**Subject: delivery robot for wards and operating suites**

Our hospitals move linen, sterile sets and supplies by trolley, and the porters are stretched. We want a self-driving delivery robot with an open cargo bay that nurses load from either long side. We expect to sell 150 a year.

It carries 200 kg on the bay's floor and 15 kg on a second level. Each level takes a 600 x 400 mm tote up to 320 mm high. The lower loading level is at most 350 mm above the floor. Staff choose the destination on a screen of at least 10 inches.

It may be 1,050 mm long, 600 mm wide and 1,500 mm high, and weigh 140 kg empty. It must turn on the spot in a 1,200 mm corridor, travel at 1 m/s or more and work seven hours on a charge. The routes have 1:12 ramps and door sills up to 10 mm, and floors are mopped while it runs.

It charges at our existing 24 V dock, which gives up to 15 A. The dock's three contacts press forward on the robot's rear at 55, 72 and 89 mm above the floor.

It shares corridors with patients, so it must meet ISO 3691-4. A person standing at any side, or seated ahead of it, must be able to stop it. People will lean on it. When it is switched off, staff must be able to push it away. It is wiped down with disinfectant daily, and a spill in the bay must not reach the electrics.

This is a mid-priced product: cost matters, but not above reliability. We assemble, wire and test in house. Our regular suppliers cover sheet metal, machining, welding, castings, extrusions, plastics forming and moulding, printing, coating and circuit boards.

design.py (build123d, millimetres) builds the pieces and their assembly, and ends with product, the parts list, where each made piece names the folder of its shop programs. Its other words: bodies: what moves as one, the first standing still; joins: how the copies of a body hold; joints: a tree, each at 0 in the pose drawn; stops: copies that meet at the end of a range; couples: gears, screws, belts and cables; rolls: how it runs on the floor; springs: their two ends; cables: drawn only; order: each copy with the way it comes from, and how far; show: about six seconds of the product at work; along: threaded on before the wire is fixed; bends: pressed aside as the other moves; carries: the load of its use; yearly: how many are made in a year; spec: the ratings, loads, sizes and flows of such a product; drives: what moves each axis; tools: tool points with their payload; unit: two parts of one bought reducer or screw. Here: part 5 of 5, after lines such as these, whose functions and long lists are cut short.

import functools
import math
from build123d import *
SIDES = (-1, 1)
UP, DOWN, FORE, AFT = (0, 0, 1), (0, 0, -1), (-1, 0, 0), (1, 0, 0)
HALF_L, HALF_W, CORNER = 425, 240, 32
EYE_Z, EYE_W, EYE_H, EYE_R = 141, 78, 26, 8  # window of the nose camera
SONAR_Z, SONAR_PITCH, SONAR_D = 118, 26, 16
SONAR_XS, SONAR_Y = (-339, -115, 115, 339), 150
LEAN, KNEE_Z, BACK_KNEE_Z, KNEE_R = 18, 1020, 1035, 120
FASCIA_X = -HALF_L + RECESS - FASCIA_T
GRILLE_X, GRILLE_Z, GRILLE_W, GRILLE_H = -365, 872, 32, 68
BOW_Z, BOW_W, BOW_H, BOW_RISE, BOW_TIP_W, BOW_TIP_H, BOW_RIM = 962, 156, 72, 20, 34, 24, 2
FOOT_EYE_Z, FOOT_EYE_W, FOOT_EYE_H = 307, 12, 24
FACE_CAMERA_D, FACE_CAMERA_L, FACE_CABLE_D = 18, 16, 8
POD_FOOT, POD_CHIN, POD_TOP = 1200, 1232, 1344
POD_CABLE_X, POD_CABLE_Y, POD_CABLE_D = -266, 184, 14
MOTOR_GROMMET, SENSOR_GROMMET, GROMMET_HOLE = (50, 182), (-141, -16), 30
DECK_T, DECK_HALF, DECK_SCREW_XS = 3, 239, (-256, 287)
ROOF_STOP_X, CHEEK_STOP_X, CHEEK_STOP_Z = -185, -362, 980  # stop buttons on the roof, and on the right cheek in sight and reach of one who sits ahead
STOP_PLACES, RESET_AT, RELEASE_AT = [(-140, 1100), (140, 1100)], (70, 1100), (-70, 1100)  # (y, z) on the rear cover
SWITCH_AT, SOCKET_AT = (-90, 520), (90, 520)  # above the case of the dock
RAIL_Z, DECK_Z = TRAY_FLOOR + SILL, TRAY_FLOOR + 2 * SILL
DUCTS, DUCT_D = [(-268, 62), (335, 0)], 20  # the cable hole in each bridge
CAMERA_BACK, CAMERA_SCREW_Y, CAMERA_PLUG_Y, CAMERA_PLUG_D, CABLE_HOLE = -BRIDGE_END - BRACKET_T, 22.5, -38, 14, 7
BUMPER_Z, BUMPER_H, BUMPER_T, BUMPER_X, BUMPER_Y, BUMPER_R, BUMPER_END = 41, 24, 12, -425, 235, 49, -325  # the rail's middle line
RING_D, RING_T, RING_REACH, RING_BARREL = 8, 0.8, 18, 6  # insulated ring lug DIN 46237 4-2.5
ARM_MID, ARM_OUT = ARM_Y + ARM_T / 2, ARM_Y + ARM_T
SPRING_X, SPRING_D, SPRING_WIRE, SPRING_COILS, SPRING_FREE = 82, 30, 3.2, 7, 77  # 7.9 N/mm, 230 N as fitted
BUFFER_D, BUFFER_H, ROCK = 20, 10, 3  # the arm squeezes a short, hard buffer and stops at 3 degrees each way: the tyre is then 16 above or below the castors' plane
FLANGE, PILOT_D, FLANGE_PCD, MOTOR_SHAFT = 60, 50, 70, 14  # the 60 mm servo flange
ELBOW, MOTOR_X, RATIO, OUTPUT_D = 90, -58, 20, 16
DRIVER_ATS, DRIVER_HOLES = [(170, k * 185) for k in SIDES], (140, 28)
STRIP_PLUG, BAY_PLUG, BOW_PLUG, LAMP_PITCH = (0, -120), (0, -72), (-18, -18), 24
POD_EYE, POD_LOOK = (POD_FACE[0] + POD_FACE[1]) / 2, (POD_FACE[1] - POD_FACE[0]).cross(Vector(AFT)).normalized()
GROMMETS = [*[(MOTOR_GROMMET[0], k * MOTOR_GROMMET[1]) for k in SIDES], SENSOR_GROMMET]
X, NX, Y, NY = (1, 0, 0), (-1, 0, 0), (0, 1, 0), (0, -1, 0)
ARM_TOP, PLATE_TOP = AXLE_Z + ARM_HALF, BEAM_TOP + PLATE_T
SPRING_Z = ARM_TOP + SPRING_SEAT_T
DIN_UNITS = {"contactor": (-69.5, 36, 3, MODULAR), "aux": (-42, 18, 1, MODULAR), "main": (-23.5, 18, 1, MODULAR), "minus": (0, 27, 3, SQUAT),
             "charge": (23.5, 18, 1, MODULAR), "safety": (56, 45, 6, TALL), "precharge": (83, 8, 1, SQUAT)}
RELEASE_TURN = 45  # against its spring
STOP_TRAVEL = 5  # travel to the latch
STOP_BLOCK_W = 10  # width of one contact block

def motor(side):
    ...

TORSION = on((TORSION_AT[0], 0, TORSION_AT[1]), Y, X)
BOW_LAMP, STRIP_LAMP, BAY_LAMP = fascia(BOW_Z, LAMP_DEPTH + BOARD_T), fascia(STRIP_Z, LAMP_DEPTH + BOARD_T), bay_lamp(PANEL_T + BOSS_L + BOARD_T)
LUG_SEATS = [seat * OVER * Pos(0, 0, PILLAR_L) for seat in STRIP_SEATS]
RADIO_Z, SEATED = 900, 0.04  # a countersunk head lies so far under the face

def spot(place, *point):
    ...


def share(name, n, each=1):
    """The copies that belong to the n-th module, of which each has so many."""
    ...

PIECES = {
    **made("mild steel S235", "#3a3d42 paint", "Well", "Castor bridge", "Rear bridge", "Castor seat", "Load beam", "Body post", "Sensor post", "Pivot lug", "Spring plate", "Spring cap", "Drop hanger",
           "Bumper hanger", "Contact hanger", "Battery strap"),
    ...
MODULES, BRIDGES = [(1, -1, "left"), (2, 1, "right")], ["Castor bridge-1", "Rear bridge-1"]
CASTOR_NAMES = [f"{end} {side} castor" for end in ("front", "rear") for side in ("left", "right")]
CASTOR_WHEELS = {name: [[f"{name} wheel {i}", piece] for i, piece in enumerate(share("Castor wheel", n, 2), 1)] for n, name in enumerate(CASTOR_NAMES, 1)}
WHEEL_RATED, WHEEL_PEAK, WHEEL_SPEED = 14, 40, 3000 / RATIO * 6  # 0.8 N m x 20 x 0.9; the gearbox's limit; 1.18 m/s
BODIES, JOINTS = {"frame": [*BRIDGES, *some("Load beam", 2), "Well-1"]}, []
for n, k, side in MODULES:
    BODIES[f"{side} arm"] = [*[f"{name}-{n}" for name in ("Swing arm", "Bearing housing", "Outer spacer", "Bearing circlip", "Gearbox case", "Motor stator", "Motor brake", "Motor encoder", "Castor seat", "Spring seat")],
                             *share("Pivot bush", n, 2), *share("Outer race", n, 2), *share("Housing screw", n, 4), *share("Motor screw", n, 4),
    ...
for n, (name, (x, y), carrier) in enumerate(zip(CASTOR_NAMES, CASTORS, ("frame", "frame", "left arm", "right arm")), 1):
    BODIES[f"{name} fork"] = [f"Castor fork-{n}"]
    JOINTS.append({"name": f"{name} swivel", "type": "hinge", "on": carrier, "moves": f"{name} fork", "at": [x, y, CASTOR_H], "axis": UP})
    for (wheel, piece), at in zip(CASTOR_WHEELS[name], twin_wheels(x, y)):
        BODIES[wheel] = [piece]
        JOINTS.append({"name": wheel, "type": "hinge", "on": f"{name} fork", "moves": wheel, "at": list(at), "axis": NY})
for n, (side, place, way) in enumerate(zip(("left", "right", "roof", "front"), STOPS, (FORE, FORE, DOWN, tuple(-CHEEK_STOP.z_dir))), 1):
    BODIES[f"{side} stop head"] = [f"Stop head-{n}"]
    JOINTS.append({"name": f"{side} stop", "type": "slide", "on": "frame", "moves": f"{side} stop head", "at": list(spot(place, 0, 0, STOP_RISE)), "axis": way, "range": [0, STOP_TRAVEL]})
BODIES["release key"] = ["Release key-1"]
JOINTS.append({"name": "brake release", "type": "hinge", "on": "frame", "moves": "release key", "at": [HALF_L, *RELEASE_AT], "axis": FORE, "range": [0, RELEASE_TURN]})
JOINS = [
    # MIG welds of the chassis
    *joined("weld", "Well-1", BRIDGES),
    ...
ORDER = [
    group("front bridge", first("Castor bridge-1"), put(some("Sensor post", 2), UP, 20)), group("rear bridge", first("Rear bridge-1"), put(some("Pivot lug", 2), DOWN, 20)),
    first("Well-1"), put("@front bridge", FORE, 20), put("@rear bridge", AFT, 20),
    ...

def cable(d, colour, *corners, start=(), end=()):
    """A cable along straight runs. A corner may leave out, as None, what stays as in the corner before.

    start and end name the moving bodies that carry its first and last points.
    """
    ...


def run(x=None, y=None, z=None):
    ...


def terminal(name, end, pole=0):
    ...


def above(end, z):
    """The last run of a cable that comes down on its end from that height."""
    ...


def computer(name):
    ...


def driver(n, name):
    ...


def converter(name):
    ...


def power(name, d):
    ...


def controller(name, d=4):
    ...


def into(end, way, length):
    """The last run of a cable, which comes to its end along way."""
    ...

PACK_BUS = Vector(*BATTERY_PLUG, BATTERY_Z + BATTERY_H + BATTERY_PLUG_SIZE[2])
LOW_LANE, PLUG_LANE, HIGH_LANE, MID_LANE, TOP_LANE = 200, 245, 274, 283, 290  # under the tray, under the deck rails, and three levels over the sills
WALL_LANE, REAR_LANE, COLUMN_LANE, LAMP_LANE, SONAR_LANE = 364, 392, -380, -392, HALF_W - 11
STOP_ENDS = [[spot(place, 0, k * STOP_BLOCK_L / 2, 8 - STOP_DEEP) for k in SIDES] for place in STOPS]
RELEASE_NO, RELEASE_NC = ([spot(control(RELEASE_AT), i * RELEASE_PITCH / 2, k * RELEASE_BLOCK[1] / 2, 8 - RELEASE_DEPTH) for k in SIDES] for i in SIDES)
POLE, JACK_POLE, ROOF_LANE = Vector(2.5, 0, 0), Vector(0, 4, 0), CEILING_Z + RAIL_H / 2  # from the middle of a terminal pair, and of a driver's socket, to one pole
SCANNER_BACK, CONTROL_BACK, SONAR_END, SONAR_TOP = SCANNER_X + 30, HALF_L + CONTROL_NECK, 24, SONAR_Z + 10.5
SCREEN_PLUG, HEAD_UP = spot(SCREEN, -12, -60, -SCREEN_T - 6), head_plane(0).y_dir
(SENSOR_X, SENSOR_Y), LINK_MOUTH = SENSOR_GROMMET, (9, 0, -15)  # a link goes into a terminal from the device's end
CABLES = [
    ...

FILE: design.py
    cable(5, "red", terminal("contactor", 1, 1), run(z=PLUG_LANE), *into(driver(1, "supply") - JACK_POLE, FORE, 97)),
    cable(5, "black", terminal("minus", 1), run(z=PLUG_LANE), *into(driver(1, "supply") + JACK_POLE, FORE, 75)),
    cable(5, "red", terminal("contactor", 1, 2), run(z=257), run(x=316, y=-25), run(y=DRIVER_ATS[1][1] + JACK_POLE.Y), *into(driver(2, "supply") + JACK_POLE, FORE, 16)),
    cable(5, "black", terminal("minus", 1, 2), run(z=257), run(y=DRIVER_ATS[1][1] - JACK_POLE.Y), *into(driver(2, "supply") - JACK_POLE, FORE, 16)),
    cable(4, "red", terminal("aux", 1), run(z=power("feed", 4).Z), run(x=270, y=-110), run(x=10), run(y=-13), *into(power("feed", 4) - POLE, Y, 29)),
    cable(4, "black", terminal("minus", -1, 1), run(z=power("feed", 4).Z), run(y=-80), run(x=262, y=-104), run(x=15), run(y=-8), *into(power("feed", 4) + POLE, Y, 24)),
    cable(2, "red", terminal("safety", -1, 5), run(z=239), run(x=262, y=DIN_UNITS["precharge"][0]), *above(terminal("precharge", -1), 239)),
    cable(3, "red", terminal("precharge", 1), run(z=185), run(x=356), run(y=-40), *into(terminal("contactor", 1, 1) + LINK_MOUTH, FORE, 16)),
    # Charging
    cable(5, "red", terminal("main", 1) + LINK_MOUTH, run(x=360), *into(terminal("charge", 1) + LINK_MOUTH, FORE, 20)),
    *[cable(4, colour, power("battery", 4) - POLE * k, run(y=109 + 2.5 * k), run(z=MID_LANE), run(x=end.X), *above(end, MID_LANE))
      for k, colour, end in zip(SIDES, ("red", "black"), (terminal("charge", -1), terminal("minus", -1, 2)))],
    *[cable(3.5, colour, spot(seat, RING_REACH, 0, RING_BARREL / 3), run(y=36), run(x=DUCTS[1][0] + 6 * i), run(y=DUCTS[1][1]), run(z=266), run(x=300 + 6 * i, y=28), run(y=112 + 4 * i),
            run(x=power("dock", 3.5).X - 5 * i), run(z=power("dock", 3.5).Z), run(y=power("dock", 3.5).Y)) for i, seat, colour in zip((-1, 0, 1), LUG_SEATS, ("red", "blue", "black"))],
    cable(8, "grey", power("socket", 8), run(y=119), run(z=TOP_LANE), run(x=380), *into((CONTROL_BACK, SOCKET_AT[0] + 3, SOCKET_AT[1]), AFT, 32)),
    # 24 V, 12 V and 5 V
    cable(5, "grey", power("converter", 5), run(y=-2), run(x=12), run(y=140), *into(converter("in"), FORE, 41)),
    cable(5, "grey", converter("out"), run(x=-122), run(x=-150, z=268), run(x=-210), run(x=-245, z=computer("supply").Z), run(x=computer("supply").X), computer("supply")),
    cable(4, "grey", power("controller", 4), run(y=95), run(z=MID_LANE), run(x=controller("power").X, y=-34), *into(controller("power"), NY, 16)),
    cable(4, "grey", terminal("safety", -1, 4), run(z=PLUG_LANE), run(y=106), run(x=power("safety", 4).X), *into(power("safety", 4), NY, 6)),
    # Stop circuit
    cable(2.5, "yellow", terminal("safety", -1), run(z=254), run(x=278), run(y=terminal("contactor", -1).Y), *above(terminal("contactor", -1), 254)),
    cable(4, "yellow", terminal("safety", -1, 1), run(z=256), run(x=290), *into(driver(1, "stop"), FORE, 56)),
    cable(4, "yellow", terminal("safety", 1, 5), run(z=PLUG_LANE), run(y=driver(2, "stop").Y), driver(2, "stop")),
    cable(5, "yellow", terminal("safety", 1, 4), run(z=280), run(x=REAR_LANE + 8, y=112), run(z=1000), *into(STOP_ENDS[1][0], UP, 30)),
    cable(5, "yellow", STOP_ENDS[1][1], run(z=1155), *above(STOP_ENDS[0][1], 1155)),
    cable(5, "yellow", STOP_ENDS[0][0], run(z=1050), run(x=REAR_LANE + 12, y=-POD_CABLE_Y), run(z=ROOF_LANE), run(x=ROOF_STOP_X), *into(STOP_ENDS[2][0], Y, 40)),
    cable(5, "yellow", STOP_ENDS[2][1], run(y=60), run(y=POD_CABLE_Y + 2.2, z=ROOF_LANE), run(x=-346), run(z=1150), *above(STOP_ENDS[3][1], BACK_KNEE_Z)),
    cable(3, "red", power("release", 3), run(y=-6), run(z=HIGH_LANE), run(x=20, y=-111), run(x=WALL_LANE), run(z=960), *into(RELEASE_NO[0], UP, 30)),
    cable(3, "red", RELEASE_NO[1], run(z=1138), *above(STOP_ENDS[0][1] + (0, STOP_BLOCK_W, 0), 1138)),
    cable(3, "yellow", RELEASE_NC[0], run(z=1040), run(x=REAR_LANE, y=42, z=970), run(z=HIGH_LANE), *above(terminal("safety", 1), HIGH_LANE)),
    cable(3, "yellow", (CONTROL_BACK, *RESET_AT), run(x=REAR_LANE), run(z=HIGH_LANE), *above(terminal("safety", 1, 1), HIGH_LANE)),
    cable(3, "yellow", (CONTROL_BACK, SOCKET_AT[0] - 6, SOCKET_AT[1]), run(x=REAR_LANE), run(z=HIGH_LANE), *above(terminal("safety", 1, 2), HIGH_LANE)),
    cable(4, "yellow", terminal("safety", -1, 2), run(z=255), run(y=112), run(x=14), run(y=SENSOR_Y - 2), run(x=SENSOR_X + 8), run(z=142),
          run(*DUCTS[0]), run(z=BUMPER_Z), run(x=-370, y=0), run(x=BUMPER_X - BUMPER_T / 2)),
    # CAN
    cable(4, "violet", controller("battery"), run(y=-34), run(z=266), run(x=20, y=-104), run(x=PACK_BUS.X), run(y=PACK_BUS.Y), PACK_BUS),
    cable(4, "violet", controller("drivers"), run(x=-14), *into(driver(1, "bus"), AFT, 120)),
    cable(4, "violet", driver(1, "link"), run(x=250), run(x=300, z=255), run(y=driver(2, "link").Y), *into(driver(2, "link"), FORE, 16)),
    cable(4, "violet", driver(2, "bus"), run(x=60), run(x=30, y=132), run(x=-148), run(y=100), *into(computer("bus"), FORE, 60)),
    # Sensors in the base; the leads of scanner and camera lie in loose loops, which let their bracket come out by 130
    cable(4, "yellow", terminal("safety", -1, 3), run(z=250), run(y=112), run(x=8), run(y=SENSOR_Y + 5), run(x=SENSOR_X + 5), run(z=150), run(y=84), run(x=-280), run(y=14), run(x=SCANNER_BACK)),
    cable(5, "green", computer("scanner"), run(x=SENSOR_X - 6), run(z=156), run(y=78), run(x=-250), run(y=0), run(x=SCANNER_BACK)),
    cable(4, "black", computer("nose"), run(x=-195), run(x=SENSOR_X - 4, y=SENSOR_Y - 6), run(z=152), run(y=-82), run(x=-230), run(y=-24), run(x=-262), run(y=-82), run(x=-300),
          *into((CAMERA_BACK, CAMERA_PLUG_Y, EYE_Z), FORE, 40)),
    cable(4, "black", controller("sonars"), run(y=-26), run(x=-4), run(y=-130), run(x=MOTOR_GROMMET[0] + 8), run(y=4 - MOTOR_GROMMET[1]), run(z=LOW_LANE), run(x=270),
          run(x=SONAR_XS[3], y=-SONAR_LANE, z=152), run(z=SONAR_TOP)),
    *[cable(4, "black", (SONAR_XS[i] + SONAR_END, k * SONAR_LANE, SONAR_Z), run(x=SONAR_XS[i + 1] - SONAR_END)) for k in SIDES for i in (0, 2)],
    *[cable(4, "black", (SONAR_XS[1], k * SONAR_LANE, SONAR_TOP), run(z=150), run(x=-95, y=k * 205, z=174), run(x=95), *into((SONAR_XS[2], k * SONAR_LANE, SONAR_TOP), DOWN, 21)) for k in SIDES],
    *[cable(4, "black", (i * (SONAR_XS[3] + SONAR_END), k * SONAR_LANE, SONAR_Z), run(x=i * 385), run(x=i * 413, y=k * 200), run(y=k * (SONAR_Y + SONAR_END))) for i in SIDES for k in SIDES],
    cable(4, "black", (-413, SONAR_END - SONAR_Y, SONAR_Z + 2), run(y=SONAR_Y - SONAR_END)),
    # Column and rear wall
    cable(4, "black", computer("face"), run(x=COLUMN_LANE), run(y=0, z=BOW_Z), run(x=FASCIA_X - BOW_RISE + FACE_CAMERA_L)),
    cable(7, "black", computer("screen"), run(x=COLUMN_LANE + 14), run(z=KNEE_Z), *into(SCREEN_PLUG, HEAD_UP, 25)),
    cable(4, "white", controller("bow"), run(x=-146), run(z=HIGH_LANE), run(x=-200, y=-103), run(x=LAMP_LANE + 4), run(z=320), run(y=18), run(z=900), *into(spot(BOW_LAMP, *BOW_PLUG), FORE, 16)),
    cable(4, "white", controller("strip"), run(x=-146), run(z=HIGH_LANE), run(x=-200, y=-109), run(x=LAMP_LANE + 4), run(z=365), run(y=0), run(z=540), *into(spot(STRIP_LAMP, *STRIP_PLUG), FORE, 14)),
    cable(3, "black", controller("foot", 3), run(x=-146), run(z=HIGH_LANE), run(x=-200, y=-115), run(x=LAMP_LANE - 8), run(z=FOOT_EYE_Z), run(y=-60), *into((FASCIA_X + 8, -11, FOOT_EYE_Z), Y, 20)),
    cable(4, "white", controller("bay"), run(y=-34), run(z=TOP_LANE), run(x=20, y=-104), run(x=WALL_LANE), run(z=580), run(x=382, y=-20, z=900), *into(spot(BAY_LAMP, *BAY_PLUG), FORE, 14)),
    cable(5, "green", computer("radio"), run(x=-195), run(x=-160, y=101), run(x=REAR_LANE + 18), run(y=30, z=400), run(z=RADIO_Z - 50)),
]
for n, k, side in MODULES:
    # A long free run to each rocker takes up its swing.
    arm, (x, y) = [f"{side} arm"] * 3, GROMMETS[n - 1]
    CABLES += [
        cable(8, "orange", driver(n, "motor"), run(x=x, y=y - 5), run(z=190), *above(spot(motor(k), 0, FLANGE / 2 + 9, -63), 176), end=arm),
        cable(5, "green", driver(n, "encoder"), run(x=x - 5, y=y + 6), run(z=LOW_LANE), *above(spot(motor(k), 0, FLANGE / 2 + 7, -124), 176), end=arm),
        cable(3, "grey", computer(f"{side} speaker"), run(x=COLUMN_LANE), run(z=335), run(y=k * 205), run(z=760), *into((GRILLE_X, k * (HALF_W - 12), GRILLE_Z - GRILLE_H / 2 - 5), UP, 20)),
        cable(4, "black", computer(f"{side} pod"), run(x=COLUMN_LANE), run(z=350), run(y=k * (POD_CABLE_Y - 2.6)), run(z=BACK_KNEE_Z), run(x=-345, z=1150), run(z=ROOF_LANE), run(x=POD_CABLE_X), run(z=1270),
              Vector(POD_EYE.X, k * (POD_EYE - POD_LOOK * 24).Y, (POD_EYE - POD_LOOK * 24).Z)),
    ]

PAYLOAD, SHELF_LOAD = 200, 15  # kg
product = {
    "name": "Open-bay hospital delivery robot",
    "yearly": 150,
    "pieces": PIECES,
    "bodies": BODIES,
    "joins": JOINS,
    "joints": JOINTS,
    "stops": [{"joint": f"{side} suspension", "at": at, "between": [f"{part}-{n}", buffer]} for n, k, side in MODULES
              for at, part, buffer in zip((ROCK, -ROCK), ("Spring seat", "Swing arm"), share("Buffer", n, 2))],
    "bends": [[buffer, f"{part}-{n}"] for n, k, side in MODULES for part, buffer in zip(("Spring seat", "Swing arm"), share("Buffer", n, 2))],
    "springs": [*[{"copy": f"Traction spring-{n}", "from": [f"{side} arm", [SPRING_X, k * ARM_MID, SPRING_Z]], "to": ["frame", [SPRING_X, k * ARM_MID, PLATE_TOP]]} for n, k, side in MODULES],
                {"copy": "Torsion bar-1", "from": ["left arm", list(spot(TORSION, 0, 0, -ARM_OUT))], "to": ["right arm", list(spot(TORSION, 0, 0, ARM_OUT))]}],
    "couples": [{"follows": f"{side} rotor", "drive": f"{side} wheel", "ratio": k * RATIO, "between": [f"Gearbox input-{n}", f"Gearbox output-{n}"], "unit": True} for n, k, side in MODULES],
    "drives": [{"joint": f"{side} wheel", "by": [f"Motor stator-{n}", f"Motor rotor-{n}"], "rated": WHEEL_RATED, "peak": WHEEL_PEAK, "speed": WHEEL_SPEED, "brake": True} for n, k, side in MODULES],
    "rolls": {"along": FORE, "wheels": [*[[f"{side} wheel", f"Tyre-{n}"] for n, k, side in MODULES], *[wheel for twins in CASTOR_WHEELS.values() for wheel in twins]]},
    "tools": [{"on": "Deck-1", "at": [0, 0, DECK_Z + DECK_T], "payload_kg": PAYLOAD}],
    "carries": [{"on": ["Deck-1"], "newtons": round(PAYLOAD * 9.81)}, {"on": ["Shelf-1"], "newtons": round(SHELF_LOAD * 9.81)}],
    "cables": CABLES,
    "order": ORDER,
    "show": [{"light": True, "seconds": 0.5}, {"move": {"roll": 600}, "seconds": 2}, {"move": {f"{name} swivel": 180 for name in CASTOR_NAMES}, "seconds": 1}, {"move": {"roll": 0}, "seconds": 2},
             *[{"move": {"brake release": turn}, "seconds": 0.5} for turn in (RELEASE_TURN, 0)], {"move": {"front stop": STOP_TRAVEL}, "seconds": 0.3}],
    "spec": {"grams": 120000, "size": [None, None, POD_TOP], "volts": 24, "watts": 100, "run_hours": 7},
}
